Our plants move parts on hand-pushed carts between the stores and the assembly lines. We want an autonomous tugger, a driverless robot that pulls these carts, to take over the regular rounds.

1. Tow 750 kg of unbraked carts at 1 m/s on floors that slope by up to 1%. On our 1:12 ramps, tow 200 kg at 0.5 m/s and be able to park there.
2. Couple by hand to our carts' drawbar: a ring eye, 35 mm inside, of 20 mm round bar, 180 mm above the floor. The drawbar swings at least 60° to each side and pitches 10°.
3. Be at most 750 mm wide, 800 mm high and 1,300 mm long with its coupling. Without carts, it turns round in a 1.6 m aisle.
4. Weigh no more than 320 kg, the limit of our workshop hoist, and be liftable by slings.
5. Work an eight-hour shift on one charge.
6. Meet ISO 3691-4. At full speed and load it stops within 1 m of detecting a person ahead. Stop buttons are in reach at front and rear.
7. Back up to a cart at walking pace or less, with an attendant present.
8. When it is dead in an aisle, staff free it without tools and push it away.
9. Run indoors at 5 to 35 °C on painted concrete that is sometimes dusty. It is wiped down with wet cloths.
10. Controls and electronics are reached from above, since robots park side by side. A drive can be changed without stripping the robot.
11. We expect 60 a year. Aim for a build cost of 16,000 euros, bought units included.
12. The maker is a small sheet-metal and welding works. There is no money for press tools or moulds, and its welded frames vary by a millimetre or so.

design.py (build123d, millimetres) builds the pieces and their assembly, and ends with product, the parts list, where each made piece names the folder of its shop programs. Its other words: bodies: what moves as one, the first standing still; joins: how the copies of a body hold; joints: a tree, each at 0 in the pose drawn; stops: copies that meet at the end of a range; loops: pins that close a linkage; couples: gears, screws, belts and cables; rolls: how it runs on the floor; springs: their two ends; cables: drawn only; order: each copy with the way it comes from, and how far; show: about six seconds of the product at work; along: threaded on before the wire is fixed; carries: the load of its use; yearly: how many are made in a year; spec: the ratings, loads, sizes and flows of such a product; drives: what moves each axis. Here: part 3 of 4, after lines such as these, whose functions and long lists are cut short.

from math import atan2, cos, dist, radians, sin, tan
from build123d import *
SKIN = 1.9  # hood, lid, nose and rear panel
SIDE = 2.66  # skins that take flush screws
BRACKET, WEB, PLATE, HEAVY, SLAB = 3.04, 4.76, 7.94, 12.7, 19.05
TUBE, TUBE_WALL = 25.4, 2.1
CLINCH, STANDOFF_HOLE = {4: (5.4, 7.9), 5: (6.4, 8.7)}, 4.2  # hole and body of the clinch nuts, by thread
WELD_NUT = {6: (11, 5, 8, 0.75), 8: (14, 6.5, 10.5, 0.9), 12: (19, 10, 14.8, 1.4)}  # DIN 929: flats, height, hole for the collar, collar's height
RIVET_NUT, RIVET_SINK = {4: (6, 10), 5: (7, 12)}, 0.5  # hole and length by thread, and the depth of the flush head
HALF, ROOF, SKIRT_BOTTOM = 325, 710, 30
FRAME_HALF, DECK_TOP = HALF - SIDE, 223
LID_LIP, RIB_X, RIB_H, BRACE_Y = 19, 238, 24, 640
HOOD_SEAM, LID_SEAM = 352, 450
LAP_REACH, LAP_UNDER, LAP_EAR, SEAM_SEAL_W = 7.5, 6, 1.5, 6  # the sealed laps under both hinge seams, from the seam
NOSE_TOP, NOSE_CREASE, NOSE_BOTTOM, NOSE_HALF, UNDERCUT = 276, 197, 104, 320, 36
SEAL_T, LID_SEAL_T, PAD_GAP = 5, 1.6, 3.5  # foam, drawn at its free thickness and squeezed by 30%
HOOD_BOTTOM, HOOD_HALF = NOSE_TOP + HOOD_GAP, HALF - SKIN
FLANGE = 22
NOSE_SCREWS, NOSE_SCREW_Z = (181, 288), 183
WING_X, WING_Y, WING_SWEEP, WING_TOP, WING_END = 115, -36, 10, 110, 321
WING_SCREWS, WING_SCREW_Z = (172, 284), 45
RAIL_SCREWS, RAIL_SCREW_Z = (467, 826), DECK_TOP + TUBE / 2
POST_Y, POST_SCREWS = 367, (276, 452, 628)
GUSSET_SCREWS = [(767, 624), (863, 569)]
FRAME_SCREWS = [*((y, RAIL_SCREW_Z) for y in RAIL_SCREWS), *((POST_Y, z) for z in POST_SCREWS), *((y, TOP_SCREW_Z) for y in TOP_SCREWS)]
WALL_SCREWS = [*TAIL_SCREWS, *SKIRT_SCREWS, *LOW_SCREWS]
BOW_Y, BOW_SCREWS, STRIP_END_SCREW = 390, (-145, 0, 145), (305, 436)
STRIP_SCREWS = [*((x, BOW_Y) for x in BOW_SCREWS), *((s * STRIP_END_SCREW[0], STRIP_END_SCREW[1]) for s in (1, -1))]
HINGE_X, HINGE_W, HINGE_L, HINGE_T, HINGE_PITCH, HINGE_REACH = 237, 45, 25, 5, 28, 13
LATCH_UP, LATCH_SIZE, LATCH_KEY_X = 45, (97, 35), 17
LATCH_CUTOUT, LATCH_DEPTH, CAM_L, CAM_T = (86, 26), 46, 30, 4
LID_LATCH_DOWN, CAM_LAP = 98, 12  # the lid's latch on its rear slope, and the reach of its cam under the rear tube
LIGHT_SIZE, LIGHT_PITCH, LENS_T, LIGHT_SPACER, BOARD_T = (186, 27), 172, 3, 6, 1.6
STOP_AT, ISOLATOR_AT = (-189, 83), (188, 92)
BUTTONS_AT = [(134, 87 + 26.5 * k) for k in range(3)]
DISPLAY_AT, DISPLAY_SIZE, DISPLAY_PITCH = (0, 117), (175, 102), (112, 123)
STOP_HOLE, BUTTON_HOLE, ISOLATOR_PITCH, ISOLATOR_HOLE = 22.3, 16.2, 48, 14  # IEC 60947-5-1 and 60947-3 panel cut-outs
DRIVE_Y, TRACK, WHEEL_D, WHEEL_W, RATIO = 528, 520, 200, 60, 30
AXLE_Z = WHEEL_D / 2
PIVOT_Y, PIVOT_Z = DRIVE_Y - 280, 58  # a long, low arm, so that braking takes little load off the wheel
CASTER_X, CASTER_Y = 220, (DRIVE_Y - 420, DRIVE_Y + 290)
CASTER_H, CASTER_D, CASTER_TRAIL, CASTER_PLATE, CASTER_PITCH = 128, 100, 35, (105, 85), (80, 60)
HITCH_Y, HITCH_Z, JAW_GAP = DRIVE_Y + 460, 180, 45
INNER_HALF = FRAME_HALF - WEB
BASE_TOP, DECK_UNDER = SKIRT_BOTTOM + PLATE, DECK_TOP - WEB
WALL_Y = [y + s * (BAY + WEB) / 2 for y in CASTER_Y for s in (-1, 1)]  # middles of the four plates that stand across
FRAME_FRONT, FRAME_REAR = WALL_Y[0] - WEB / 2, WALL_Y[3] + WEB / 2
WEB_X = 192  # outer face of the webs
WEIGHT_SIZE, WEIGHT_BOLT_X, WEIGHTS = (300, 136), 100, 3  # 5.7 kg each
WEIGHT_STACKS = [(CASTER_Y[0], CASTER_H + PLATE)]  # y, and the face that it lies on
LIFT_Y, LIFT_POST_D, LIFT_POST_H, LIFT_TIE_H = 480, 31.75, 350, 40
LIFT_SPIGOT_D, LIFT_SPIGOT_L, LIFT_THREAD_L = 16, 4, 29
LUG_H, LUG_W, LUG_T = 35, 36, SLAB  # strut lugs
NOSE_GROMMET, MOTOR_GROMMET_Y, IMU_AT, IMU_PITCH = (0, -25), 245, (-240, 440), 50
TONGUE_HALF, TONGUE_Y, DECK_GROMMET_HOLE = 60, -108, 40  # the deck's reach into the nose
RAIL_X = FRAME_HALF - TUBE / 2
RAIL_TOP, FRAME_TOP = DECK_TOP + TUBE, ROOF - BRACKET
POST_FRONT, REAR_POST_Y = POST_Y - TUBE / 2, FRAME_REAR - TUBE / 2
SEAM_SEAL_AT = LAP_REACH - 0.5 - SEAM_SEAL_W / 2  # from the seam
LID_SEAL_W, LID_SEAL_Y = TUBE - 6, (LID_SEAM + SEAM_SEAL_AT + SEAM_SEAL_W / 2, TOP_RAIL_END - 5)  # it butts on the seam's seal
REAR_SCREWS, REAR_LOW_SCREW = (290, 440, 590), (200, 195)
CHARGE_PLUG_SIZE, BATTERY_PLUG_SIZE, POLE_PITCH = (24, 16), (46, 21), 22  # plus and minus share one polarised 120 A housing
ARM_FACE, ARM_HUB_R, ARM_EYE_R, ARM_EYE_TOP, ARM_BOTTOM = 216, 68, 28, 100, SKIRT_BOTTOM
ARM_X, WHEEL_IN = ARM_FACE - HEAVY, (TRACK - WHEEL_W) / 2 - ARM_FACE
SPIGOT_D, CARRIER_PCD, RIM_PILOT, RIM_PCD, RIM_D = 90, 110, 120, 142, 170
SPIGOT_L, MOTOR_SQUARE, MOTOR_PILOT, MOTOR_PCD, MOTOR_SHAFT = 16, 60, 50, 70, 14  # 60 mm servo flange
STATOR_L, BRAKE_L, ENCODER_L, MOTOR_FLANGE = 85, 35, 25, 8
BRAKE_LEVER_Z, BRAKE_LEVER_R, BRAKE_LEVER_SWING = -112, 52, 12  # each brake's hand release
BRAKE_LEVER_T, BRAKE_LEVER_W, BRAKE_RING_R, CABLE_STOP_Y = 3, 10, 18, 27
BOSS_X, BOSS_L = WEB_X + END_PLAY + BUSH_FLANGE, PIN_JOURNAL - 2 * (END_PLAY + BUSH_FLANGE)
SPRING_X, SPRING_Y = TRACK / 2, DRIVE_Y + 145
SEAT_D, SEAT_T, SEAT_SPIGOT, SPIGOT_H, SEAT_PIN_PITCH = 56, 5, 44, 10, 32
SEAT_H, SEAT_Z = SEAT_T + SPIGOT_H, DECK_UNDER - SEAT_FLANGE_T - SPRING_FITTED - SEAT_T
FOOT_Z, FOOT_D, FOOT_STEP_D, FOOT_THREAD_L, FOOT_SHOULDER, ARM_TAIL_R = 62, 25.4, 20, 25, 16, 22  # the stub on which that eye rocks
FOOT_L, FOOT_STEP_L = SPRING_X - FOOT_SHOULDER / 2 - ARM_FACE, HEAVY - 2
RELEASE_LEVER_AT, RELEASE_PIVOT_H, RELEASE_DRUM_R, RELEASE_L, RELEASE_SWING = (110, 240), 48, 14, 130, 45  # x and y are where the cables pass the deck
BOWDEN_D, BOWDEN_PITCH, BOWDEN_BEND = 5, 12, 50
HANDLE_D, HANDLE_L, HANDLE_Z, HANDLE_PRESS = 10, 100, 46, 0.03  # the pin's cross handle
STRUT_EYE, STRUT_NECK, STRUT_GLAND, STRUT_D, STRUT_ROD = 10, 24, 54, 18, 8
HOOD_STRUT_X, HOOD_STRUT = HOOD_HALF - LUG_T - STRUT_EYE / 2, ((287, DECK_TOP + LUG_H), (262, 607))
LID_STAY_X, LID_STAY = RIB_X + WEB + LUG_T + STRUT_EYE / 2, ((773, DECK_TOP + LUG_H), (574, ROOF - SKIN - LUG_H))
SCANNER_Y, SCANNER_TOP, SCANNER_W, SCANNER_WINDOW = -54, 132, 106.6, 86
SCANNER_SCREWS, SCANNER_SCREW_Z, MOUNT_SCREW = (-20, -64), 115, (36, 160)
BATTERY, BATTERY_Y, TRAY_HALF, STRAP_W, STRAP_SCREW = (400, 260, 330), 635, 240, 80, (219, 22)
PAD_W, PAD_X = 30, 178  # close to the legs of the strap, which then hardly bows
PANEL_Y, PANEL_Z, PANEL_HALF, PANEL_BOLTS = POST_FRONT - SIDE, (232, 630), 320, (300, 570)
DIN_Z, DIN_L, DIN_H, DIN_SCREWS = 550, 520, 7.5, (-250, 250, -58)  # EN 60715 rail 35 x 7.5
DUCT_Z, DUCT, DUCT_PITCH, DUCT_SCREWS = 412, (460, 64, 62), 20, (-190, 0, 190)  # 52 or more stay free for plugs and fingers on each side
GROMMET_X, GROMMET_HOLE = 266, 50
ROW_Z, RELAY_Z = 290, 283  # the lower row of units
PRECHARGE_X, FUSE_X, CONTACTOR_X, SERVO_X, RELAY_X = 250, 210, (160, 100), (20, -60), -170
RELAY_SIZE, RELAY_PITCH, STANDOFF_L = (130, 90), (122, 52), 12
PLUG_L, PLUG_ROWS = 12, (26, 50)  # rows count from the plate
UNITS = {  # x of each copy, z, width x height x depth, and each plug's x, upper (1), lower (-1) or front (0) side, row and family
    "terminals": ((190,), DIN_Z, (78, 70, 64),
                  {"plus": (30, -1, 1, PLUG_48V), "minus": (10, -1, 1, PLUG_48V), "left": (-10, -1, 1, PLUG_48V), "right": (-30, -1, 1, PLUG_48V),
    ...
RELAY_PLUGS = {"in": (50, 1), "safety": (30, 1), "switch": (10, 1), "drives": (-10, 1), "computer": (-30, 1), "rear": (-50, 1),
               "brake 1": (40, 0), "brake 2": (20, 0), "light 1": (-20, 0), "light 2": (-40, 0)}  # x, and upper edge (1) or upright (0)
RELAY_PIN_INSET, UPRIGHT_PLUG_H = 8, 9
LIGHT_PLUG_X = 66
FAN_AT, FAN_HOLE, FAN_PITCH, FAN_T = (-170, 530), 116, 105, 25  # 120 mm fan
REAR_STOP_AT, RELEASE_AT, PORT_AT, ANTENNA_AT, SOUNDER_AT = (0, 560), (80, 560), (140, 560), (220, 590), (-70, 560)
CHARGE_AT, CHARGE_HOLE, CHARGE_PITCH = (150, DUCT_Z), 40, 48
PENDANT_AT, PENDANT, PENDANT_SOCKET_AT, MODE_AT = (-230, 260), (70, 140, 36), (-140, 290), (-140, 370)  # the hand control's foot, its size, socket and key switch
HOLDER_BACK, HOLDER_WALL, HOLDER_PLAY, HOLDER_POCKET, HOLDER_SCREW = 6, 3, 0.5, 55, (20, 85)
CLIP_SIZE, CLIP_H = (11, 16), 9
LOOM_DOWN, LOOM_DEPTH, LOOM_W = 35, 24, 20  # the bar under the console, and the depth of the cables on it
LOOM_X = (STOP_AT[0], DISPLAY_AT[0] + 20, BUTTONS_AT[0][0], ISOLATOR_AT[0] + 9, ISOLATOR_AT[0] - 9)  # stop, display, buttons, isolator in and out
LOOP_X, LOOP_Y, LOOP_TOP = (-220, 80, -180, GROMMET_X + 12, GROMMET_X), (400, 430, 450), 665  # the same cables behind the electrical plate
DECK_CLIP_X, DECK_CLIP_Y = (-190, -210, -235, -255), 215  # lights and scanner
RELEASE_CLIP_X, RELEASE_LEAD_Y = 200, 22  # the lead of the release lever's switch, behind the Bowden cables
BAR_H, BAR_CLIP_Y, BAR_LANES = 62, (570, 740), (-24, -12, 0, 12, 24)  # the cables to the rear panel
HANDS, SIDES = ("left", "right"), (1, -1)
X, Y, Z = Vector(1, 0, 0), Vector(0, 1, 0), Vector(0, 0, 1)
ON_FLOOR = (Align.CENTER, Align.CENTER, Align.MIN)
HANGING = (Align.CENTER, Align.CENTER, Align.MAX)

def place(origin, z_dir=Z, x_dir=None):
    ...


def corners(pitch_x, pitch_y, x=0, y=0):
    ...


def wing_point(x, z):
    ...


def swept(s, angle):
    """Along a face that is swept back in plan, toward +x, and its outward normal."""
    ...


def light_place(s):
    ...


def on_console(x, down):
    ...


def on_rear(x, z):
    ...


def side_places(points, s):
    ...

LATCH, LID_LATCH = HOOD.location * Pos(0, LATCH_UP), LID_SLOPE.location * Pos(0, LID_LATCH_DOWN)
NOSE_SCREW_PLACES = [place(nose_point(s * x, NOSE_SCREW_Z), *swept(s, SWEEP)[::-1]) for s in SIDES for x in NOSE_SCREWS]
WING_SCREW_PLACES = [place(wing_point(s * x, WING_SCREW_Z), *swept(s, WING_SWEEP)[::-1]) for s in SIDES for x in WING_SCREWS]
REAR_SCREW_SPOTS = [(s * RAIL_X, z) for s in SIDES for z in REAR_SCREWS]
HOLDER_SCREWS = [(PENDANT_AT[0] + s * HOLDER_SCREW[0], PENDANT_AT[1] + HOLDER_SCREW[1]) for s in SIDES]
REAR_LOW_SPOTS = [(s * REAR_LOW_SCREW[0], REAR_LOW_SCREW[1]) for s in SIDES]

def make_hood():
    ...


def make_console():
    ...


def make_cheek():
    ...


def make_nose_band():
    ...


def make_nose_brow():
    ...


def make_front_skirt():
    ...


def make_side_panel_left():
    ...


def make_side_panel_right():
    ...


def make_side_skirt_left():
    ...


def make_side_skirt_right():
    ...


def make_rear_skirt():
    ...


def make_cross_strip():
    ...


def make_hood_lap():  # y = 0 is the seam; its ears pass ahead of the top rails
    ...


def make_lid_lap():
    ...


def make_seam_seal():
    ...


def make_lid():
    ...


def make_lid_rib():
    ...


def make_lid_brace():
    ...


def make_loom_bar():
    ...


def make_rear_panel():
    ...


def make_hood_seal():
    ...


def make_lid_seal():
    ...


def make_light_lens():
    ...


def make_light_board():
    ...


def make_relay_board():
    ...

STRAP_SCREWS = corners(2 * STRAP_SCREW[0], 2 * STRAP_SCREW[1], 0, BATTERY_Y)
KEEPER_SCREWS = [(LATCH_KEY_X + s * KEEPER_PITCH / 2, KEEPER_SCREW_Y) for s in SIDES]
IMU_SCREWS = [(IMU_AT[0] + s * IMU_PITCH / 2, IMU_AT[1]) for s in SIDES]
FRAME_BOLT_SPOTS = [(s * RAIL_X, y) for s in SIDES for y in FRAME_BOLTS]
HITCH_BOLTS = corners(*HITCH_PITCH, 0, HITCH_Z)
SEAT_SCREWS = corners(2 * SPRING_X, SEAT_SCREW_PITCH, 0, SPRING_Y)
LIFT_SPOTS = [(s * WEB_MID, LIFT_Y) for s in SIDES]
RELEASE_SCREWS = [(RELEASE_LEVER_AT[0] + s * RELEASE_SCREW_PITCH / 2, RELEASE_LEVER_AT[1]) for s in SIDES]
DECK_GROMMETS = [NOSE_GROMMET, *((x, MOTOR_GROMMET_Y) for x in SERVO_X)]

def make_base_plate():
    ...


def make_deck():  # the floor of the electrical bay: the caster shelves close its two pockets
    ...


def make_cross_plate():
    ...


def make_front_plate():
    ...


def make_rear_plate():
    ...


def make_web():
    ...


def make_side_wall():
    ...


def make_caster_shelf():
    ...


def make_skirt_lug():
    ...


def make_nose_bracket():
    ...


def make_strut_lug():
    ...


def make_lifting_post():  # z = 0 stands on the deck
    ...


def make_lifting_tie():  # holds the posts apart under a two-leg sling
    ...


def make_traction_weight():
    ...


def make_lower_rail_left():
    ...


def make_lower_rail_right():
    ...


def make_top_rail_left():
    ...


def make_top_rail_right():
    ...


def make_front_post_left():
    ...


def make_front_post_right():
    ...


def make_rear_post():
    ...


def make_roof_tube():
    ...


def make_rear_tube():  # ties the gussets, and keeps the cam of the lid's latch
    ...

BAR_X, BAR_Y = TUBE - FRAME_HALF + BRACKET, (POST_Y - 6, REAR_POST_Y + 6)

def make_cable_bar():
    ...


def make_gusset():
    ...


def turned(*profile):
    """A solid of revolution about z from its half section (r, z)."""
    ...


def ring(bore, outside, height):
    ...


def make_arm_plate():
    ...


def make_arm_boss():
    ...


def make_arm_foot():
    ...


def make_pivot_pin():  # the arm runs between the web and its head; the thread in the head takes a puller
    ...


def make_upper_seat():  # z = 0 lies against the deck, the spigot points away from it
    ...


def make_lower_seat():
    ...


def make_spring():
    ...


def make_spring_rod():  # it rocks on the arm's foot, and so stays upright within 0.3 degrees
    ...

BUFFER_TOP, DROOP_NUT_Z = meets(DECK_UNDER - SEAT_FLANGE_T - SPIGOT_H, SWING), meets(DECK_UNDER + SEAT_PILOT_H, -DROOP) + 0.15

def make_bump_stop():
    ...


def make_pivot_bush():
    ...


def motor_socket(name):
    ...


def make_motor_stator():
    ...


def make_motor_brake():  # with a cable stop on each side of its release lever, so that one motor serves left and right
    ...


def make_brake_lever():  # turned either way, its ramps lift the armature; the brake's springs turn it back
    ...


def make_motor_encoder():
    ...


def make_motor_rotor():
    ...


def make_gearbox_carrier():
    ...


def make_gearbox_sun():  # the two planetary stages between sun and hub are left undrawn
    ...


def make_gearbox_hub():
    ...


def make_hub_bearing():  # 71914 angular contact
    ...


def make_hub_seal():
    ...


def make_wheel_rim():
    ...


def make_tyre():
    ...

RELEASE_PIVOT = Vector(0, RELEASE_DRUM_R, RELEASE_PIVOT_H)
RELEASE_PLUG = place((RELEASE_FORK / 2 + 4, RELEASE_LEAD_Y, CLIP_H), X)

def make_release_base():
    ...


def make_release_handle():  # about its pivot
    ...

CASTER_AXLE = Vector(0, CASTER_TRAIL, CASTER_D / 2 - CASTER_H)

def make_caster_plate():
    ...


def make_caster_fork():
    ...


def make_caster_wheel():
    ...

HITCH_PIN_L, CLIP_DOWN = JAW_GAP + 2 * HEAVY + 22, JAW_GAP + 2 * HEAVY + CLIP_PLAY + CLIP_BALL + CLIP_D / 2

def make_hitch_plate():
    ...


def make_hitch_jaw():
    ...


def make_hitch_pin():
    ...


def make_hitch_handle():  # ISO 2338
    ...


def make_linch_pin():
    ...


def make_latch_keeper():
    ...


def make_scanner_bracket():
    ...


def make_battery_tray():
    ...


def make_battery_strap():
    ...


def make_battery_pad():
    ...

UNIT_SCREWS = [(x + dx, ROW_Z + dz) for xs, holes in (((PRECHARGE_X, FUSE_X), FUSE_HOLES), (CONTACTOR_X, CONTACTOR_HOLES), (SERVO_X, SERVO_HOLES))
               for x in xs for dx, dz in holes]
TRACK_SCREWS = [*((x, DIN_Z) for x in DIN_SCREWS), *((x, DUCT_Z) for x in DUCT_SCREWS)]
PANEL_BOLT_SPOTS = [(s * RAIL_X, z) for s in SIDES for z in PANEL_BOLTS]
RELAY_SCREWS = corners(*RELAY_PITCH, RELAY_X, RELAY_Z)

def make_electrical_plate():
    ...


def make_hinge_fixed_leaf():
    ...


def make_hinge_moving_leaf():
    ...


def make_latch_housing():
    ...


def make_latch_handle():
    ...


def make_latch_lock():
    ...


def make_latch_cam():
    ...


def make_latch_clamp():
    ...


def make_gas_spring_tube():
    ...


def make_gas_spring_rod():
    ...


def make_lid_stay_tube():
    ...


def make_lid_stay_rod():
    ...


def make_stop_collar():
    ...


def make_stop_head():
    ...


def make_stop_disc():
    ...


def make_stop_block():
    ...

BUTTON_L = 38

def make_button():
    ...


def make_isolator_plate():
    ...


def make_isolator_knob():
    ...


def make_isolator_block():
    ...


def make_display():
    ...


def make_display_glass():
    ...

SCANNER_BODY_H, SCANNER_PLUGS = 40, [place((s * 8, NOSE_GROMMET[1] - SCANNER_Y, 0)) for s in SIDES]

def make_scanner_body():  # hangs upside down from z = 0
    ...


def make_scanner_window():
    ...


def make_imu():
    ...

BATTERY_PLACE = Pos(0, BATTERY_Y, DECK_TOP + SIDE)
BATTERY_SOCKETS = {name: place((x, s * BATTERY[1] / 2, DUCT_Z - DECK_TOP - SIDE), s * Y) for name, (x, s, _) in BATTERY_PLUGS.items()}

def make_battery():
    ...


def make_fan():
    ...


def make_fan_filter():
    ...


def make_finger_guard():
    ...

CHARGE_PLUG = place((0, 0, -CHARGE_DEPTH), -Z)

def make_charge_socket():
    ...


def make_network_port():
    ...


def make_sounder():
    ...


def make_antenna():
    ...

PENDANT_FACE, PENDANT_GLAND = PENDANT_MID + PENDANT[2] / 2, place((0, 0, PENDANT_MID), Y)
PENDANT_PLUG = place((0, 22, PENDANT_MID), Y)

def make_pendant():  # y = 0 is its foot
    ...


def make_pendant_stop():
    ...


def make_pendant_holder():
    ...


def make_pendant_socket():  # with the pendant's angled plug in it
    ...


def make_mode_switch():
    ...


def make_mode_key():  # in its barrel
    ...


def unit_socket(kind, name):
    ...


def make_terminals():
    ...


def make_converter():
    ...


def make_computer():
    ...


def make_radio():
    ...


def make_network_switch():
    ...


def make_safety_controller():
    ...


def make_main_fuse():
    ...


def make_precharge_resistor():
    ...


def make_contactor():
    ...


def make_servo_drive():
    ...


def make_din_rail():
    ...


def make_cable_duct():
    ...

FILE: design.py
def make_duct_cover():
    with BuildPart() as p:
        with BuildSketch(Plane.YZ):
            y = DUCT[1] / 2
            half = [(y + 1.5, 1.5), (y + 1.5, -4), (y, -4), (y - 0.6, -3), (y - 0.6, -2), (y, -2), (y, 0)]
            Polygon(*half, *[(-y, z) for y, z in half[::-1]], align=None)
        extrude(amount=DUCT[0] / 2, both=True)
    return p.part


def make_cable_clip():  # the cable runs along y; every tie is drawn round the thickest cable
    with BuildPart() as p:
        Box(*CLIP_SIZE, 2, align=ON_FLOOR)
        Box(7, 8, CLIP_H - 3.7, align=ON_FLOOR)
        with BuildSketch(Plane.XZ):
            with Locations((0, CLIP_H)):
                Circle(4.7)
                Circle(3.7, mode=Mode.SUBTRACT)
        extrude(amount=2, both=True)
    return p.part


def grommet(hole, t):
    r = hole / 2
    return turned((r - 3, 3), (r + 3, 3), (r + 3, 0), (r, 0), (r, -t), (r + 0.8, -t), (r - 1, -t - 3), (r - 3, -t - 3))


def make_plate_grommet():
    return grommet(GROMMET_HOLE, SIDE)


def make_deck_grommet():
    return grommet(DECK_GROMMET_HOLE, WEB)


# ================================================================ Fasteners, bought
KEY = {3: 2.5, 4: 3, 5: 4, 6: 5, 8: 6, 12: 10}
PITCH = {3: 0.5, 4: 0.7, 5: 0.8, 6: 1, 8: 1.25, 10: 1.5, 12: 1.75, 16: 1, 22: 1.5}


def screw(d, length, head, key, top):
    with BuildPart() as p:
        add(turned((0, -length), (d / 2 - 0.4, -length), (d / 2, 0.4 - length), *head, (0, top)))
        with BuildSketch(Plane.XY.offset(top)):
            RegularPolygon(key / 2, 6, major_radius=False)
        extrude(amount=-0.4 * d, mode=Mode.SUBTRACT)
    return p.part


def cap_screw(d, length):  # ISO 4762
    r = {3: 5.5, 4: 7, 5: 8.5, 6: 10, 8: 13, 12: 18}[d] / 2
    return screw(d, length, [(d / 2, 0), (r, 0), (r, 0.9 * d), (0.9 * r, d)], KEY[d], d)


def button_screw(d, length):  # ISO 7380
    r, h = {4: 7.6, 5: 9.5, 6: 10.5}[d] / 2, 0.55 * d
    return screw(d, length, [(d / 2, 0), (r, 0), (r, 0.15 * h), (0.9 * r, 0.4 * h), (0.7 * r, 0.75 * h), (0.48 * r, h)], KEY[d - 1], h)


def flush_screw(d, length):  # ISO 10642
    return screw(d, length, [(d / 2, -0.62 * d), (1.12 * d, 0)], KEY[d - 1], 0)


def shoulder_screw():  # ISO 7379, 8 x 10, M6
    return screw(6, 11, [(3, 0), (4, 0), (4, STRUT_EYE), (6.5, STRUT_EYE), (6.5, STRUT_EYE + 5.5)], 4, STRUT_EYE + 5.5)


def foot_screw():  # ISO 7379, 12 x 16, M10
    return screw(10, 16, [(5, 0), (6, 0), (6, FOOT_SHOULDER), (9, FOOT_SHOULDER), (9, FOOT_SHOULDER + 9)], 6, FOOT_SHOULDER + 9)


def make_lifting_eye():  # DIN 580 M12
    with BuildPart() as p:
        add(turned((0, -20.5), (5.5, -20.5), (6, -20), (6, 0), (15, 0), (15, 3), (9, 10), (0, 10)))
        with Locations((0, 0, 26)):
            Torus(21, 5.9, rotation=(0, 90, 0))
    return p.part


def nut(d, flats, height):
    with BuildPart() as p:
        with BuildSketch():
            RegularPolygon(flats / 2, 6, major_radius=False)
        extrude(amount=height)
        Hole(d / 2)
    return p.part


def weld_nut(d):  # DIN 929 as welded: its three projections have melted, and its collar, d11, stands in the plate
    flats, height, hole, collar = WELD_NUT[d]
    with BuildPart() as p:
        Cylinder(hole / 2 - 0.06, collar, align=HANGING)
        add(nut(d, flats, height))
        Hole(d / 2)
    return p.part


def clinch_nut(d):
    shank, body = (size / 2 for size in CLINCH[d])
    return turned((d / 2, -0.9), (shank, -0.9), (shank, 0), (body, 0), (body, 2), (d / 2, 2))


def rivet_nut(d):  # without the bulge that it gets behind the wall
    r, length = RIVET_NUT[d][0] / 2, RIVET_NUT[d][1]
    return turned((d / 2 + 0.3, 0), (r + RIVET_SINK, 0), (r, -RIVET_SINK), (r, 0.4 - length), (r - 0.4, -length), (d / 2, -length), (d / 2, -d), (d / 2 + 0.3, -d))


def weld_stud():  # ISO 13918, M3 x 16
    return turned((0, 0), (2.25, 0), (2.25, 0.8), (1.5, 0.8), (1.5, 16), (0, 16))


# ================================================================ Places
def lengthwise(x):
    """For a plate drawn in y and z, with its lower face at x."""
    return Plane.YZ.offset(x).location


def across(y):
    """For a plate drawn in x and z, with its rear face at y."""
    return Plane.XZ.offset(-y).location


def on_plate(x, z, out=0):
    return across(PANEL_Y) * Pos(x, z, out)


def on_unit(kind, copy=0):
    return on_plate(UNITS[kind][0][copy], UNITS[kind][1])


def strut_places(x, eyes):
    """Of the rod, at the lower eye, and of the tube, at the upper."""
    low, high = (Vector(x, *eye) for eye in eyes)
    return place(low, high - low), place(high, low - high)


def round_axle(pcd, count, start, z):
    return [axle * Rot(0, 0, start + k * 360 / count) * Pos(pcd / 2, 0, z) for axle in AXLES for k in range(count)]


OVER = Rot(180, 0, 0)
BEHIND = Pos(0, 0, -SKIN)
AXLES = [place((s * ARM_FACE, DRIVE_Y, AXLE_Z), s * X, Z) for s in SIDES]
MOTORS = [axle * Pos(0, 0, -SPIGOT_L) for axle in AXLES]
CASTERS = [Vector(s * CASTER_X, y, CASTER_H) for y in CASTER_Y for s in SIDES]
HINGES = [Pos(s * HINGE_X, y, ROOF) * Rot(0, 0, turn) for y, turn in ((HOOD_SEAM, 0), (LID_SEAM, 180)) for s in SIDES]
HINGE_SCREWS = [hinge * Pos(k * HINGE_PITCH / 2, leaf * HINGE_REACH) for leaf in SIDES for hinge in HINGES
                for k in SIDES]  # eight in the strip, four in the hood, four in the lid
LIGHTS = [light_place(s) * BEHIND for s in SIDES]
LIGHT_STUDS = [light * Pos(k * LIGHT_PITCH / 2, 0) * OVER for light in LIGHTS for k in SIDES]
STOPS = [on_console(*STOP_AT), on_rear(*REAR_STOP_AT)]
BUTTONS = [*(on_console(*at) for at in BUTTONS_AT), on_rear(*RELEASE_AT)]
ISOLATOR, DISPLAY = on_console(*ISOLATOR_AT), on_console(*DISPLAY_AT)
LATCHES = [LATCH, LID_LATCH]
SPINDLES = [latch * Pos(LATCH_KEY_X, 0) for latch in LATCHES]
REAR_TUBE = LID_LATCH * Pos(0, CAM_LAP - CAM_L - TUBE / 2, TUBE / 2 - LATCH_DEPTH) * Rot(0, 90, 0)
SCANNER, IMU, FAN, CHARGE = Pos(0, SCANNER_Y, SCANNER_TOP), Pos(*IMU_AT, DECK_TOP), on_rear(*FAN_AT), on_rear(*CHARGE_AT)
STRUTS = [(HOOD_STRUT_X, HOOD_STRUT), (-HOOD_STRUT_X, HOOD_STRUT), (LID_STAY_X, LID_STAY)]
STRUT_SEATS = [(Vector(x, *eyes[0]), 1 if x > 0 else -1) for x, eyes in STRUTS] + [(Vector(x, *eyes[1]), s)
    for (x, eyes), s in zip(STRUTS, (-1, 1, 1))]  # each eye, and the side of it on which the screw's head lies
STRUT_SCREWS = [place(eye - X * s * STRUT_EYE / 2, s * X, s * Y * (1 if k < 3 else -1)) for k, (eye, s) in enumerate(STRUT_SEATS)]
SPRINGS = [Pos(s * SPRING_X, SPRING_Y) for s in SIDES]
PIVOTS, FEET = ([place((s * x, y, z), s * X) for s in SIDES] for x, y, z in ((0, PIVOT_Y, PIVOT_Z), (ARM_FACE, SPRING_Y, FOOT_Z)))
M5_SEATS = [  # the tubes of the upper frame that take M5 rivet nuts
    ("Roof tube-1", [Pos(x, BOW_Y, FRAME_TOP) for x in BOW_SCREWS]),
    *((f"Top rail {hand}-1", [Pos(s * STRIP_END_SCREW[0], STRIP_END_SCREW[1], FRAME_TOP)]) for hand, s in zip(HANDS, SIDES)),
    *((f"Front post {hand}-1", [on_plate(s * RAIL_X, z, -SIDE) for z in PANEL_BOLTS]) for hand, s in zip(HANDS, SIDES)),
    *((f"Rear post-{k}", [on_rear(s * RAIL_X, z) * BEHIND for z in REAR_SCREWS]) for k, s in enumerate(SIDES, 1)),
]
M6_SEATS = [  # the plates that take M6 weld nuts
    ("Deck-1", [Pos(x, y, DECK_UNDER) * OVER for x, y in STRAP_SCREWS]),
    ("Front plate-1", [place((s * MOUNT_SCREW[0], FRAME_FRONT + WEB, MOUNT_SCREW[1]), Y) for s in SIDES]),
    *((f"Nose bracket-{k}", [spot * Pos(0, 0, -SKIN - WEB) * OVER for spot in NOSE_SCREW_PLACES[2 * k - 2:2 * k]]) for k in (1, 2)),
]
CLIP_SEATS = [
    ("Loom bar-1", [on_console(x, LOOM_DOWN) * Pos(0, 0, -LOOM_DEPTH - CLIP_H) for x in LOOM_X]),
    ("Electrical plate-1", [Pos(x, PANEL_Y + FLANGE - CLIP_SIZE[1] / 2, PANEL_Z[1]) for x in LOOP_X]),
    ("Deck-1", [*(Pos(x, DECK_CLIP_Y, DECK_TOP) for x in DECK_CLIP_X), Pos(RELEASE_CLIP_X, RELEASE_LEVER_AT[1] + RELEASE_LEAD_Y, DECK_TOP) * Rot(0, 0, 90)]),
    ("Cable bar-1", [place((BAR_X, y, DUCT_Z + lane), X, Z) for y in BAR_CLIP_Y for lane in BAR_LANES]),
]
RELAY = on_plate(RELAY_X, RELAY_Z, STANDOFF_L - SIDE)
RELEASE, HOLDER, MODE = Pos(*RELEASE_LEVER_AT, DECK_TOP), on_rear(*PENDANT_AT), on_rear(*MODE_AT)
WEIGHT_BOLTS = [Pos(s * WEIGHT_BOLT_X, y, z + WEIGHTS * SLAB) for y, z in WEIGHT_STACKS for s in SIDES]
LIFT_TOP, JAW_TOP = DECK_TOP + LIFT_POST_H, HITCH_Z + JAW_GAP / 2 + HEAVY

if __name__ == "__main__":
    def copies(piece, places):
        return [spot * piece for spot in places]

    assembly = Compound(children=[
        Pos(0, 0, SKIRT_BOTTOM) * make_base_plate(),  # Base plate-1
        *copies(make_cross_plate(), [across(y + WEB / 2) for y in WALL_Y[1:3]]),  # Cross plate
        across(FRAME_FRONT + WEB) * make_front_plate(),  # Front plate-1
        across(FRAME_REAR) * make_rear_plate(),  # Rear plate-1
        *copies(make_web(), [lengthwise(WEB_X - WEB), lengthwise(-WEB_X)]),  # Web
        *copies(make_caster_shelf(), [Pos(0, y, CASTER_H) for y in CASTER_Y]),  # Caster shelf
        *copies(make_side_wall(), [lengthwise(INNER_HALF), lengthwise(-FRAME_HALF)]),  # Side wall
        Pos(0, 0, DECK_UNDER) * make_deck(),  # Deck-1
        *copies(make_skirt_lug(), [place(wing_point(s * sum(WING_SCREWS) / 2, WING_SCREW_Z), *swept(s, WING_SWEEP)[::-1]) * Pos(0, 0, -SIDE - PLATE) for s in SIDES]),  # Skirt lug
        *copies(make_nose_bracket(), [Pos(0, 0, NOSE_SCREW_Z) * Rot(0, turn, 0) for turn in (0, 180)]),  # Nose bracket
        *copies(make_strut_lug(), [spot * Pos(0, 0, -LUG_T) for spot in STRUT_SCREWS]),  # Strut lug
        *copies(weld_nut(8), [Pos(x, y, DECK_UNDER) * OVER * Rot(0, 0, 30) for x, y in FRAME_BOLT_SPOTS]),  # Deck weld nut
        *copies(weld_nut(12), [place((x, FRAME_REAR - WEB, z), -Y) for x, z in HITCH_BOLTS]),  # Hitch weld nut
        *copies(weld_nut(6), [spot for _, spots in M6_SEATS for spot in spots]),  # Weld nut M6
        *copies(make_lifting_post(), [Pos(x, y, DECK_TOP) for x, y in LIFT_SPOTS]),  # Lifting post
        across(LIFT_Y + WEB / 2) * Pos(0, LIFT_TOP - LIFT_THREAD_L - LIFT_TIE_H) * make_lifting_tie(),  # Lifting tie-1
        *copies(make_lifting_eye(), [Pos(x, y, LIFT_TOP) * Rot(0, 0, 90) for x, y in LIFT_SPOTS]),  # Lifting eye
        *copies(make_traction_weight(), [Pos(0, y, z + k * SLAB) for y, z in WEIGHT_STACKS for k in range(WEIGHTS)]),  # Traction weight
        *copies(ring(8.4, 23, 4), WEIGHT_BOLTS),  # Weight washer
        *copies(cap_screw(8, 70), [spot * Pos(0, 0, 4) for spot in WEIGHT_BOLTS]),  # Weight screw

        place((RAIL_X, 0, RAIL_SCREW_Z), Y) * make_lower_rail_left(),  # Lower rail left-1
        place((-RAIL_X, 0, RAIL_SCREW_Z), Y) * make_lower_rail_right(),  # Lower rail right-1
        place((RAIL_X, 0, FRAME_TOP - TUBE / 2), Y) * make_top_rail_left(),  # Top rail left-1
        place((-RAIL_X, 0, FRAME_TOP - TUBE / 2), Y) * make_top_rail_right(),  # Top rail right-1
        Pos(RAIL_X, POST_Y) * make_front_post_left(),  # Front post left-1
        Pos(-RAIL_X, POST_Y) * make_front_post_right(),  # Front post right-1
        *copies(make_rear_post(), [Pos(s * RAIL_X, REAR_POST_Y) for s in SIDES]),  # Rear post
        place((0, BOW_Y, FRAME_TOP - TUBE / 2), X, Z) * make_roof_tube(),  # Roof tube-1
        REAR_TUBE * make_rear_tube(),  # Rear tube-1
        *copies(make_gusset(), [lengthwise(INNER_HALF), lengthwise(-FRAME_HALF)]),  # Gusset
        lengthwise(BAR_X - BRACKET) * Pos(sum(BAR_Y) / 2, DUCT_Z) * make_cable_bar(),  # Cable bar-1
        *copies(rivet_nut(4), [spot * Pos(0, 0, -SIDE) for s in SIDES for spot in side_places(FRAME_SCREWS, s)]),  # Rivet nut M4
        *copies(rivet_nut(5), [spot for _, spots in M5_SEATS for spot in spots]),  # Rivet nut M5
        *copies(cap_screw(8, 14), [Pos(x, y, DECK_TOP + TUBE_WALL) for x, y in FRAME_BOLT_SPOTS]),  # Frame screw

        *copies(make_arm_plate(), [lengthwise(ARM_X), lengthwise(-ARM_FACE)]),  # Arm plate
        *copies(make_arm_boss(), [pivot * Pos(0, 0, BOSS_X) for pivot in PIVOTS]),  # Arm boss
        *copies(make_arm_foot(), FEET),  # Arm foot
        *copies(make_pivot_bush(), [pivot * end for pivot in PIVOTS for end in (Pos(0, 0, BOSS_X) * OVER, Pos(0, 0, BOSS_X + BOSS_L))]),  # Pivot bush
        *copies(make_pivot_pin(), [pivot * Pos(0, 0, WEB_X) for pivot in PIVOTS]),  # Pivot pin
        *copies(ring(8.4, 24, 2), [pivot * Pos(0, 0, WEB_X - WEB) * OVER for pivot in PIVOTS]),  # Pivot washer
        *copies(cap_screw(8, 16), [pivot * Pos(0, 0, WEB_X - WEB - 2) * OVER for pivot in PIVOTS]),  # Pivot screw
        *copies(make_spring_rod(), [spot * Pos(0, 0, FOOT_Z) for spot in SPRINGS]),  # Spring rod
        *copies(foot_screw(), [foot * Pos(0, 0, FOOT_L) for foot in FEET]),  # Foot screw
        *copies(nut(12, 18, 6), [spot * Pos(0, 0, SEAT_Z - 6) for spot in SPRINGS]),  # Lock nut
        *copies(make_lower_seat(), [spot * Pos(0, 0, SEAT_Z) for spot in SPRINGS]),  # Lower seat
        *copies(make_bump_stop(), [spot * Pos(0, 0, SEAT_Z + SEAT_H) for spot in SPRINGS]),  # Bump stop
        *copies(make_spring(), [spot * Pos(0, 0, SEAT_Z + SEAT_T) for spot in SPRINGS]),  # Spring
        *copies(make_upper_seat(), [spot * Pos(0, 0, DECK_UNDER) * OVER for spot in SPRINGS]),  # Upper seat
        *copies(cap_screw(6, 12), [Pos(x, y, DECK_TOP) for x, y in SEAT_SCREWS]),  # Seat screw
        *copies(nut(12, 18, 14.4), [spot * Pos(0, 0, DROOP_NUT_Z) for spot in SPRINGS]),  # Droop nut

        *copies(make_gearbox_carrier(), AXLES),  # Gearbox carrier
        *copies(make_gearbox_sun(), AXLES),  # Gearbox sun
        *copies(make_gearbox_hub(), AXLES),  # Gearbox hub
        *copies(make_hub_bearing(), [axle * Pos(0, 0, z) for axle in AXLES for z in (22, 44)]),  # Hub bearing
        *copies(make_hub_seal(), [axle * Pos(0, 0, WHEEL_IN + 0.5) for axle in AXLES]),  # Hub seal
        *copies(cap_screw(8, 25), [spot * OVER for spot in round_axle(CARRIER_PCD, 6, 30, -HEAVY)]),  # Gearbox screw
        *copies(make_motor_stator(), MOTORS),  # Motor stator
        *copies(make_motor_rotor(), MOTORS),  # Motor rotor
        *copies(make_motor_brake(), MOTORS),  # Motor brake
        *copies(make_brake_lever(), [motor * Pos(0, 0, BRAKE_LEVER_Z) for motor in MOTORS]),  # Brake lever
        *copies(make_motor_encoder(), MOTORS),  # Motor encoder
        *copies(cap_screw(5, 20), [spot * OVER for spot in round_axle(MOTOR_PCD, 4, 45, -SPIGOT_L - MOTOR_FLANGE)]),  # Motor screw
        *copies(make_wheel_rim(), AXLES),  # Wheel rim
        *copies(make_tyre(), [axle * Pos(0, 0, WHEEL_IN) for axle in AXLES]),  # Tyre
        *copies(cap_screw(8, 50), round_axle(RIM_PCD, 8, 0, WHEEL_IN + WHEEL_W - 9)),  # Rim screw

        *copies(make_caster_plate(), [Pos(at) for at in CASTERS]),  # Caster plate
        *copies(make_caster_fork(), [Pos(at) for at in CASTERS]),  # Caster fork
        *copies(make_caster_wheel(), [place(at + CASTER_AXLE, X) for at in CASTERS]),  # Caster wheel
        *copies(cap_screw(8, 12), [Pos(x, y, CASTER_H - 4) * OVER for at in CASTERS for x, y in corners(*CASTER_PITCH, at.X, at.Y)]),  # Caster screw

        across(FRAME_REAR + HEAVY) * Pos(0, HITCH_Z) * make_hitch_plate(),  # Hitch plate-1
        *copies(make_hitch_jaw(), [Pos(0, HITCH_Y, HITCH_Z + z) for z in (-JAW_GAP / 2 - HEAVY, JAW_GAP / 2)]),  # Hitch jaw
        *copies(cap_screw(12, 30), [place((x, FRAME_REAR + HEAVY, z), Y) for x, z in HITCH_BOLTS]),  # Hitch screw
        Pos(0, HITCH_Y, JAW_TOP) * make_hitch_pin(),  # Hitch pin-1
        place((-HANDLE_L / 2, HITCH_Y, JAW_TOP + HANDLE_Z), X) * make_hitch_handle(),  # Hitch handle-1
        place((0, HITCH_Y, JAW_TOP - CLIP_DOWN), X, Z) * make_linch_pin(),  # Linch pin-1

        Pos(0, BATTERY_Y, DECK_TOP) * make_battery_tray(),  # Battery tray-1
        BATTERY_PLACE * make_battery(),  # Battery-1
        BATTERY_PLACE * make_battery_strap(),  # Battery strap-1
        *copies(make_battery_pad(), [BATTERY_PLACE * Pos(s * PAD_X, 0, BATTERY[2] + PAD_GAP - SEAL_T) for s in SIDES]),  # Battery pad
        *copies(cap_screw(6, 16), [Pos(x, y, DECK_TOP + 2 * SIDE) for x, y in STRAP_SCREWS]),  # Strap screw
        IMU * make_imu(),  # Inertial sensor-1
        *copies(cap_screw(4, 8), [Pos(x, y, DECK_TOP + 3) for x, y in IMU_SCREWS]),  # Sensor screw
        Pos(0, 0, 0) * make_scanner_bracket(),  # Scanner bracket-1
        SCANNER * make_scanner_body(),  # Scanner body-1
        SCANNER * Pos(0, 0, -SCANNER_BODY_H) * make_scanner_window(),  # Scanner window-1
        *copies(cap_screw(5, 10), [place((s * (SCANNER_W / 2 + BRACKET), y, SCANNER_SCREW_Z), s * X) for s in SIDES for y in SCANNER_SCREWS]),  # Scanner screw
        *copies(cap_screw(6, 14), [place((s * MOUNT_SCREW[0], FRAME_FRONT - BRACKET, MOUNT_SCREW[1]), -Y) for s in SIDES]),  # Bracket screw
        *copies(make_deck_grommet(), [Pos(x, y, DECK_TOP) for x, y in DECK_GROMMETS]),  # Deck grommet
        Pos(LATCH_KEY_X, 0) * make_latch_keeper(),  # Latch keeper-1
        *copies(cap_screw(4, 8), [Pos(x, y, DECK_TOP + BRACKET) for x, y in KEEPER_SCREWS]),  # Keeper screw
        RELEASE * make_release_base(),  # Release base-1
        RELEASE * Pos(RELEASE_PIVOT) * make_release_handle(),  # Release handle-1
        *copies(cap_screw(4, 8), [Pos(x, y, DECK_TOP + 3) for x, y in RELEASE_SCREWS]),  # Release screw

        on_plate(0, 0) * make_electrical_plate(),  # Electrical plate-1
        *copies(button_screw(5, 16), [on_plate(*at) for at in PANEL_BOLT_SPOTS]),  # Plate screw
        *copies(clinch_nut(4), [on_plate(*at, -SIDE) * OVER for at in UNIT_SCREWS + TRACK_SCREWS]),  # Plate nut
        *copies(make_cable_clip(), [spot for _, spots in CLIP_SEATS for spot in spots]),  # Cable clip
        *copies(make_plate_grommet(), [on_plate(s * GROMMET_X, DUCT_Z) for s in SIDES]),  # Plate grommet
        on_plate(0, DIN_Z) * make_din_rail(),  # DIN rail-1
        on_plate(0, DUCT_Z) * make_cable_duct(),  # Cable duct-1
        on_plate(0, DUCT_Z, DUCT[2]) * make_duct_cover(),  # Duct cover-1
        *copies(button_screw(4, 8), [on_plate(x, z, 1 if z == DIN_Z else 2) for x, z in TRACK_SCREWS]),  # Track screw
        on_unit("terminals") * make_terminals(),  # Power terminals-1
        on_unit("converter") * make_converter(),  # Converter-1
        on_unit("computer") * make_computer(),  # Computer-1
        on_unit("radio") * make_radio(),  # Radio-1
        on_unit("switch") * make_network_switch(),  # Network switch-1
        on_unit("safety") * make_safety_controller(),  # Safety controller-1
        on_unit("fuse") * make_main_fuse(),  # Main fuse-1
        on_unit("precharge") * make_precharge_resistor(),  # Precharge resistor-1
        *copies(make_contactor(), [on_unit("contactor", k) for k in range(2)]),  # Contactor
        *copies(make_servo_drive(), [on_unit("servo", k) for k in range(2)]),  # Servo drive
        *copies(cap_screw(4, 8), [on_plate(*at, 3) for at in UNIT_SCREWS]),  # Unit screw
        *copies(ring(3, STANDOFF_HOLE, STANDOFF_L), [on_plate(*at, -SIDE) for at in RELAY_SCREWS]),  # Standoff
        RELAY * make_relay_board(),  # Relay board-1
        *copies(cap_screw(3, 6), [RELAY * Pos(*at, BOARD_T) for at in corners(*RELAY_PITCH)]),  # Board screw

        Pos(0, 0, 0) * make_front_skirt(),  # Front skirt-1
        Pos(0, 0, 0) * make_nose_band(),  # Nose band-1
        Pos(0, 0, 0) * make_nose_brow(),  # Nose brow-1
        *copies(button_screw(6, 12), WING_SCREW_PLACES + NOSE_SCREW_PLACES),  # Nose screw
        Pos(0, 0, NOSE_TOP) * make_hood_seal(),  # Hood seal-1
        *copies(weld_stud(), LIGHT_STUDS),  # Light stud
        *copies(make_light_lens(), [light * OVER for light in LIGHTS]),  # Light lens
        *copies(ring(3.2, 7, LIGHT_SPACER), [stud * Pos(0, 0, LENS_T) for stud in LIGHT_STUDS]),  # Light spacer
        *copies(make_light_board(), [light * Pos(0, 0, -LENS_T - LIGHT_SPACER - BOARD_T) for light in LIGHTS]),  # Light board
        *copies(nut(3, 5.5, 4), [stud * Pos(0, 0, LENS_T + LIGHT_SPACER + BOARD_T) for stud in LIGHT_STUDS]),  # Light nut

        Pos(0, 0, 0) * make_hood(),  # Hood-1
        Pos(0, 0, 0) * make_console(),  # Console-1
        *copies(make_cheek(), [lengthwise(HOOD_HALF), lengthwise(-HALF)]),  # Cheek
        on_console(0, LOOM_DOWN) * Pos(0, 0, -LOOM_DEPTH - CLIP_H - BRACKET) * make_loom_bar(),  # Loom bar-1
        DISPLAY * make_display(),  # Display-1
        DISPLAY * Pos(0, 0, 1) * make_display_glass(),  # Display glass-1
        *copies(button_screw(5, 8), [DISPLAY * Pos(*at) for at in corners(*DISPLAY_PITCH)]),  # Display screw
        *copies(make_stop_disc(), STOPS),  # Stop disc
        *copies(make_stop_collar(), STOPS),  # Stop collar
        *copies(make_stop_head(), STOPS),  # Stop button
        *copies(make_stop_block(), [stop * BEHIND for stop in STOPS]),  # Stop contacts

        *copies(make_button(), BUTTONS),  # Push button
        *copies(nut(16, 19, 3), [*(spot * BEHIND * OVER for spot in (*BUTTONS, on_rear(*ANTENNA_AT))), *(spot * Pos(0, 0, -SKIN - 20) * OVER for spot in SPINDLES)]),  # Panel nut
        ISOLATOR * make_isolator_plate(),  # Isolator plate-1
        ISOLATOR * make_isolator_knob(),  # Isolator knob-1
        ISOLATOR * BEHIND * make_isolator_block(),  # Isolator contacts-1
        *copies(cap_screw(4, 10), [ISOLATOR * Pos(*at, -SKIN - 4) * OVER for at in corners(ISOLATOR_PITCH, ISOLATOR_PITCH)]),  # Isolator screw
        *copies(make_latch_housing(), LATCHES),  # Latch housing
        *copies(make_latch_handle(), SPINDLES),  # Latch handle
        *copies(make_latch_lock(), [spot * Pos(0, 0, 9) for spot in SPINDLES]),  # Latch lock
        *copies(make_latch_clamp(), [spot * BEHIND for spot in SPINDLES]),  # Latch clamp
        *copies(make_latch_cam(), [spot * Pos(0, 0, -LATCH_DEPTH) for spot in SPINDLES]),  # Latch cam
        *copies(button_screw(4, 10), [spot * Pos(0, 0, -LATCH_DEPTH - CAM_T) * OVER for spot in SPINDLES]),  # Cam screw
        *copies(make_gas_spring_rod(), [strut_places(*strut)[0] for strut in STRUTS[:2]]),  # Gas spring rod
        *copies(make_gas_spring_tube(), [strut_places(*strut)[1] for strut in STRUTS[:2]]),  # Gas spring tube
        strut_places(*STRUTS[2])[0] * make_lid_stay_rod(),  # Lid stay rod-1
        strut_places(*STRUTS[2])[1] * make_lid_stay_tube(),  # Lid stay tube-1
        *copies(shoulder_screw(), STRUT_SCREWS),  # Strut screw

        Pos(0, 0, FRAME_TOP) * make_cross_strip(),  # Cross strip-1
        Pos(0, HOOD_SEAM, FRAME_TOP - BRACKET) * make_hood_lap(),  # Hood lap-1
        Pos(0, LID_SEAM + (LAP_REACH - LAP_UNDER) / 2, FRAME_TOP - BRACKET) * make_lid_lap(),  # Lid lap-1
        *copies(make_seam_seal(), [Pos(0, y, FRAME_TOP) for y in (HOOD_SEAM - SEAM_SEAL_AT, LID_SEAM + SEAM_SEAL_AT)]),  # Seam seal
        *copies(button_screw(5, 16), [Pos(x, y, ROOF) for x, y in STRIP_SCREWS]),  # Strip screw
        Pos(0, 0, 0) * make_lid(),  # Lid-1
        *copies(make_lid_rib(), [lengthwise(RIB_X), lengthwise(-RIB_X - WEB)]),  # Lid rib
        across(BRACE_Y) * Pos(0, ROOF - SKIN - RIB_H / 2) * make_lid_brace(),  # Lid brace-1
        *copies(make_lid_seal(), [Pos(s * RAIL_X, sum(LID_SEAL_Y) / 2, FRAME_TOP) for s in SIDES]),  # Lid seal
        *copies(make_hinge_fixed_leaf(), HINGES),  # Hinge fixed leaf
        *copies(make_hinge_moving_leaf(), HINGES),  # Hinge moving leaf
        *copies(flush_screw(5, 10), [spot * Pos(0, 0, HINGE_T) for spot in HINGE_SCREWS]),  # Hinge screw
        *copies(clinch_nut(5), [spot * Pos(0, 0, -BRACKET if k < 8 else -SKIN) * OVER for k, spot in enumerate(HINGE_SCREWS)]),  # Clinch nut

        across(FRAME_REAR + SKIN) * make_rear_panel(),  # Rear panel-1
        *copies(button_screw(5, 16), [on_rear(*at) for at in REAR_SCREW_SPOTS]),  # Rear screw
        *copies(button_screw(4, 8), [on_rear(*at) for at in REAR_LOW_SPOTS]),  # Rear foot screw
        FAN * BEHIND * make_fan(),  # Fan-1
        FAN * make_fan_filter(),  # Fan filter-1
        FAN * Pos(0, 0, -SKIN - FAN_T) * OVER * make_finger_guard(),  # Finger guard-1
        *copies(button_screw(4, 8), [FAN * Pos(*at, -SKIN - FAN_T - 2) * OVER for at in corners(FAN_PITCH, FAN_PITCH)]),  # Guard screw
        *copies(button_screw(4, 20), [FAN * Pos(*at, 8) for at in corners(FAN_PITCH, FAN_PITCH)]),  # Fan screw
        CHARGE * make_charge_socket(),  # Charge socket-1
        *copies(button_screw(4, 8), [CHARGE * Pos(*at) for at in corners(CHARGE_PITCH, CHARGE_PITCH)]),  # Socket screw
        on_rear(*PORT_AT) * make_network_port(),  # Network port-1
        on_rear(*SOUNDER_AT) * make_sounder(),  # Sounder-1
        *copies(nut(22, 26, 4), [on_rear(*at) * BEHIND * OVER for at in (PORT_AT, SOUNDER_AT, PENDANT_SOCKET_AT, MODE_AT)]),  # Port nut
        on_rear(*ANTENNA_AT) * make_antenna(),  # Antenna-1
        MODE * make_mode_switch(),  # Mode switch-1
        MODE * make_mode_key(),  # Mode key-1
        on_rear(*PENDANT_SOCKET_AT) * make_pendant_socket(),  # Pendant socket-1
        HOLDER * make_pendant_holder(),  # Pendant holder-1
        *copies(clinch_nut(4), [on_rear(*at) * BEHIND * OVER for at in HOLDER_SCREWS]),  # Holder nut
        *copies(button_screw(4, 8), [on_rear(*at) * Pos(0, 0, HOLDER_WALL) for at in HOLDER_SCREWS]),  # Holder screw
        HOLDER * make_pendant(),  # Pendant-1
        HOLDER * Pos(0, 22 - PENDANT[1], PENDANT_FACE) * make_pendant_stop(),  # Pendant stop-1

        Pos(0, 0, 0) * make_rear_skirt(),  # Rear skirt-1
        Pos(0, 0, 0) * make_side_skirt_left(),  # Side skirt left-1
        Pos(0, 0, 0) * make_side_skirt_right(),  # Side skirt right-1
        Pos(0, 0, 0) * make_side_panel_left(),  # Side panel left-1
        Pos(0, 0, 0) * make_side_panel_right(),  # Side panel right-1
        *copies(flush_screw(4, 8), [spot for s in SIDES for spot in side_places(WALL_SCREWS + GUSSET_SCREWS, s)]),  # Side screw
        *copies(flush_screw(4, 12), [spot for s in SIDES for spot in side_places(FRAME_SCREWS, s)]),  # Panel screw
    ])


# ================================================================ Cables
# 48 V rail: battery, 100 Ah, 60 A, on one polarised two-pole connector -> 50 A fuse -> isolator -> contactors 1 and 2 in series -> terminals -> 20 A fuses -> two servo drives.
#   Each takes 10 A, and 20 A at its peak. 10 mm2 to the terminals, 2 x 2.5 mm2 to the drives, 4 x 1.5 mm2 to the motors (11 A, 22 A peak).
#   The return runs from the terminals to the battery. The precharge resistor, 47 ohm, lies across contactor 2: contactor 1 closes first and
#   fills the drives' 2 x 1000 uF with 1.2 A at most; contactor 2 follows after 0.6 s, once the drives report the full voltage.
#   The charge socket, 30 A on 2 x 6 mm2, goes to the battery's fused port, which is dead until the pilot contact closes.
# 24 V rail: converter, 8 A, fed through a 6 A fuse terminal from ahead of the contactors -> relay board, which fuses and feeds
#   the computer and its display (1.5 A), the switch and by PoE the radio (0.4 A), the safety controller with scanner and contactor coils (0.8 A),
#   the logic and encoder of each servo drive (0.25 A each, so odometry, CAN and speed monitor stay alive in every stop), the fan (0.2 A),
#   both brakes (0.4 A each), and the left and the right light (0.12 A each, flashed for a turn) and the sounder, which the computer switches one by one.
# Each motor has a power and an encoder cable to its servo drive, and a brake cable to the relay board. The safety controller pulls two
#   force-guided relays in series there and reads their NC contacts back before each start; a 39 V suppressor lets the brakes fall in 25 ms.
# CAN runs computer -> left drive -> right drive -> battery.
# Scanner and both stop buttons reach the safety controller on two channels. The drives pass the encoders' safe track to it in their safety cable.
#   Scanner: the motors brake the train on a monitored ramp, 0.7 m/s2 and 0.71 m from the top speed of 1 m/s, into the battery. The contactors
#   stay closed. The protective field is 1.21 m long: that way, 0.2 s to respond, and 0.3 m for wear and a dusty floor.
#   Stop button: the same ramp (SS1); at standstill the brakes close, the torque goes off (STO) and the contactors open.
#   The brakes thus only hold, and stop the train only if the ramp or the supply fails. Start, reset, pause and brake release are its inputs too.
#   It tows forward only. In a bend, which it knows from the two encoders, the safety controller allows 0.5 m/s and sets a ramp of 0.4 m/s2.
# Hand control: the key switch on the rear panel (automatic, hand) and the pendant's three-position enabling switch and stop button each reach
#   the safety controller on two channels, with the joystick's signals, by one 12-core cable. It backs only with the key at hand and the enabling
#   switch held at its middle, at a monitored 0.3 m/s, with rated torque and the sounder on. The pendant's coiled lead reaches 3 m.
# Without power: the lever under the hood pulls both brakes off while it is held. Its switch goes to the safety controller,
#   which holds the torque off until the lever is back. The gearboxes run backward, so the robot is then pushed with about 150 N.
# The inertial sensor is on the computer's USB. Scanner, radio, computer and service port meet at the Ethernet switch.
# Where cables cross in the duct they are drawn through one another
PLUS, MINUS, POWER, SERVO, CONTROL, SAFE, DATA, BUS = "#c0281e plastic", "black rubber", "black rubber", "#e07818 plastic", "#70757a plastic", "#e6c81e plastic", "#2f8f4e plastic", "#6a3d9a plastic"
BEND = 4  # radius of a cable's bends, in diameters


def run(d, body, *route, radius=None):
    """Points and directions along a route of straights, with its corners rounded."""
    route = [Vector(p) for p in route]
    ways = [(b - a).normalized() for a, b in zip(route, route[1:])]
    out = [(route[0], ways[0])]
    for corner, a, b in zip(route[1:], ways, ways[1:]):
        back = (radius or BEND * d) * tan(radians(a.get_angle(b)) / 2)
        if back > 0.01:
            out += [(corner - a * back, a), (corner + b * back, b)]
    out.append((route[-1], ways[-1]))
    return [[body, list(p), list(way)] for p, way in out]


def cable(d, finish, *route, then=()):
    """A cable on the chassis; then: the body and the route that it goes on to across a joint."""
    return {"d": d, "finish": finish, "through": run(d, "chassis", *route) + (run(d, *then) if then else [])}


def lead(socket, straight, length=PLUG_L):
    """From a plug, straight out."""
    return [(socket * Pos(0, 0, length + s)).position for s in (0, straight)]


def socket(kind, name, copy=0):
    if kind == "relay":
        x, side = RELAY_PLUGS[name]
        return RELAY * (place((x, RELAY_SIZE[1] / 2 - PLUG_L, BOARD_T + 4), Y) if side
                        else place((x, RELAY_PIN_INSET - RELAY_SIZE[1] / 2, BOARD_T + UPRIGHT_PLUG_H - PLUG_L)))
    return on_unit(kind, copy) * unit_socket(kind, name)


def into_duct(port, lane=0):
    p = plug_end(socket(*port))
    return [p, Vector(p.X, p.Y, DUCT_Z + lane)]


def patch(d, finish, a, b, lane=0):
    """From one unit to another, along the duct."""
    above, other = (1 if socket(*port).position.Z > DUCT_Z else -1 for port in (a, b))
    lanes = (lane, lane) if above == other else (12 * above, 12 * other)
    return cable(d, finish, *into_duct(a, lanes[0]), *into_duct(b, lanes[1])[::-1])


def to_duct_end(port, s, dx, lane, depth=48):
    return [*into_duct(port, lane), Vector(s * (GROMMET_X + dx), PANEL_Y - depth, DUCT_Z + lane)]


def to_rear(port, s, dx, lane, y):
    """Out of the duct's end and back through the grommet as far as y."""
    return [*to_duct_end(port, s, dx, lane), Vector(s * (GROMMET_X + dx), y, DUCT_Z + lane)]


def to_battery(d, finish, port, name, s, dx, lane, pole=0):
    end = lead(BATTERY_PLACE * BATTERY_SOCKETS[name] * Pos(pole * POLE_PITCH / 2, 0), 50)
    return cable(d, finish, *to_rear(port, s, dx, lane, end[1].Y), *end[::-1])


def to_rear_panel(d, finish, port, dx, lane, k, end):
    """Through the grommet and along the cable bar, in its k-th row of clips."""
    along_bar = [(BAR_X + CLIP_H, y, DUCT_Z + BAR_LANES[k]) for y in (BAR_CLIP_Y[0] - 30, min(end[-1].Y, FRAME_REAR - 70))]
    return cable(d, finish, *to_rear(port, -1, dx, lane, BAR_CLIP_Y[0] - 100), *along_bar, *end[::-1])


def to_motor(d, finish, port, k, name, z, dy=0):
    """Forward, down through the drive's grommet and back under the deck; the last bend flexes with the arm."""
    start, end = plug_end(socket(*port)), lead(MOTORS[k] * motor_socket(name), 4)
    x, y = (SERVO_X[k] if dy else start.X), MOTOR_GROMMET_Y + dy
    over = [(start.X, y, start.Z), *([(x, y, start.Z)] if dy else [])]
    return cable(d, finish, start, *over, (x, y, z), (end[0].X, DRIVE_Y - 130, z), (end[0].X, DRIVE_Y - 90, z), then=(f"{HANDS[k]} arm", *end[::-1]))


def bowden(k):
    """From the release handle's drum, down through the deck and back to a brake's lever. The bare wire at each end is drawn as thick as its sheath"""
    drum = (RELEASE * Pos(SIDES[k] * BOWDEN_PITCH / 2, 0, RELEASE_PIVOT_H)).position
    eye = (MOTORS[k] * Pos(BRAKE_LEVER_R, 0, BRAKE_LEVER_Z)).position
    sheath = [(drum.X, drum.Y, DECK_TOP), (drum.X, drum.Y, eye.Z), eye - Y * 140, eye - Y * 110]
    return {"d": BOWDEN_D, "finish": POWER,
            "through": [["release handle", list(drum), list(-Z)], *run(BOWDEN_D, "chassis", *sheath, radius=BOWDEN_BEND),
                        [f"{HANDS[k]} arm", list(eye - Y * CABLE_STOP_Y), list(Y)], [f"{HANDS[k]} brake lever", list(eye - Y * BRAKE_LEVER_W / 2), list(Y)]]}


def to_release():
    start, end = to_duct_end(("safety", "release"), 1, 6, -20), plug_end(RELEASE * RELEASE_PLUG)
    return cable(4, SAFE, *start, (start[-1].X, start[-1].Y, end.Z), (start[-1].X, end.Y, end.Z), end)


def pendant_lead():
    """Its coil is drawn as a plain loop"""
    a, b = plug_end(HOLDER * PENDANT_GLAND), plug_end(on_rear(*PENDANT_SOCKET_AT) * PENDANT_PLUG)
    return cable(6, POWER, a, a - Z * 50, (b.X, b.Y, a.Z - 50), b)


def under_console(x, down, depth=LOOM_DEPTH):
    return (on_console(x, down) * Pos(0, 0, -depth)).position


def to_hood(d, finish, start, k, *end, reach=1):
    """Clipped to the plate's flange and to the loom bar. Between them a loop, 180 long or more, gives the 43 that the open hood takes."""
    z = PANEL_Z[1] + CLIP_H
    loop = [(LOOP_X[k], start[-1].Y, z), (LOOP_X[k], LOOP_Y[reach], z), (LOOM_X[k], LOOP_Y[reach], LOOP_TOP), (LOOM_X[k], LOOP_Y[0], LOOP_TOP)]
    return cable(d, finish, *start, *loop, then=("hood", under_console(LOOM_X[k], LOOM_DOWN - LOOM_W / 2), *end))


def over_deck(k):
    return [(DECK_CLIP_X[k], DECK_CLIP_Y + dy, DECK_TOP + CLIP_H) for dy in (40, -30)]


def to_scanner(d, finish, port, k, dx, lane):
    z, start, end = DECK_TOP + 26 + 6 * k, to_duct_end(port, -1, dx, lane), plug_end(SCANNER * SCANNER_PLUGS[k])
    return cable(d, finish, *start, (start[-1].X, start[-1].Y, DECK_TOP + 60), *over_deck(k + 2), (end.X, 60 + 12 * k, z), (end.X, end.Y, z), end)


def to_light(k):
    start, end = plug_end(socket("relay", f"light {k + 1}")), lead(LIGHTS[k] * Pos(LIGHT_PLUG_X, 0, -LENS_T - LIGHT_SPACER - BOARD_T) * OVER, 30, 6)
    return cable(4, CONTROL, start, start - Y * 33, *over_deck(k), (end[1].X, 60, DECK_TOP + 12), *end[::-1])


def plug_end(spot):
    return lead(spot, 0)[0]


def link(d, finish, body, a, b):
    """A short jumper between two devices on one panel."""
    return {"d": d, "finish": finish, "through": run(d, body, *a, *b[::-1])}


def behind(spot, straight):
    return lead(spot * OVER, straight, BUTTON_L)


CHARGE_REACH = (plug_end(CHARGE * CHARGE_PLUG) - plug_end(BATTERY_PLACE * BATTERY_SOCKETS["charge"])).Y / 2
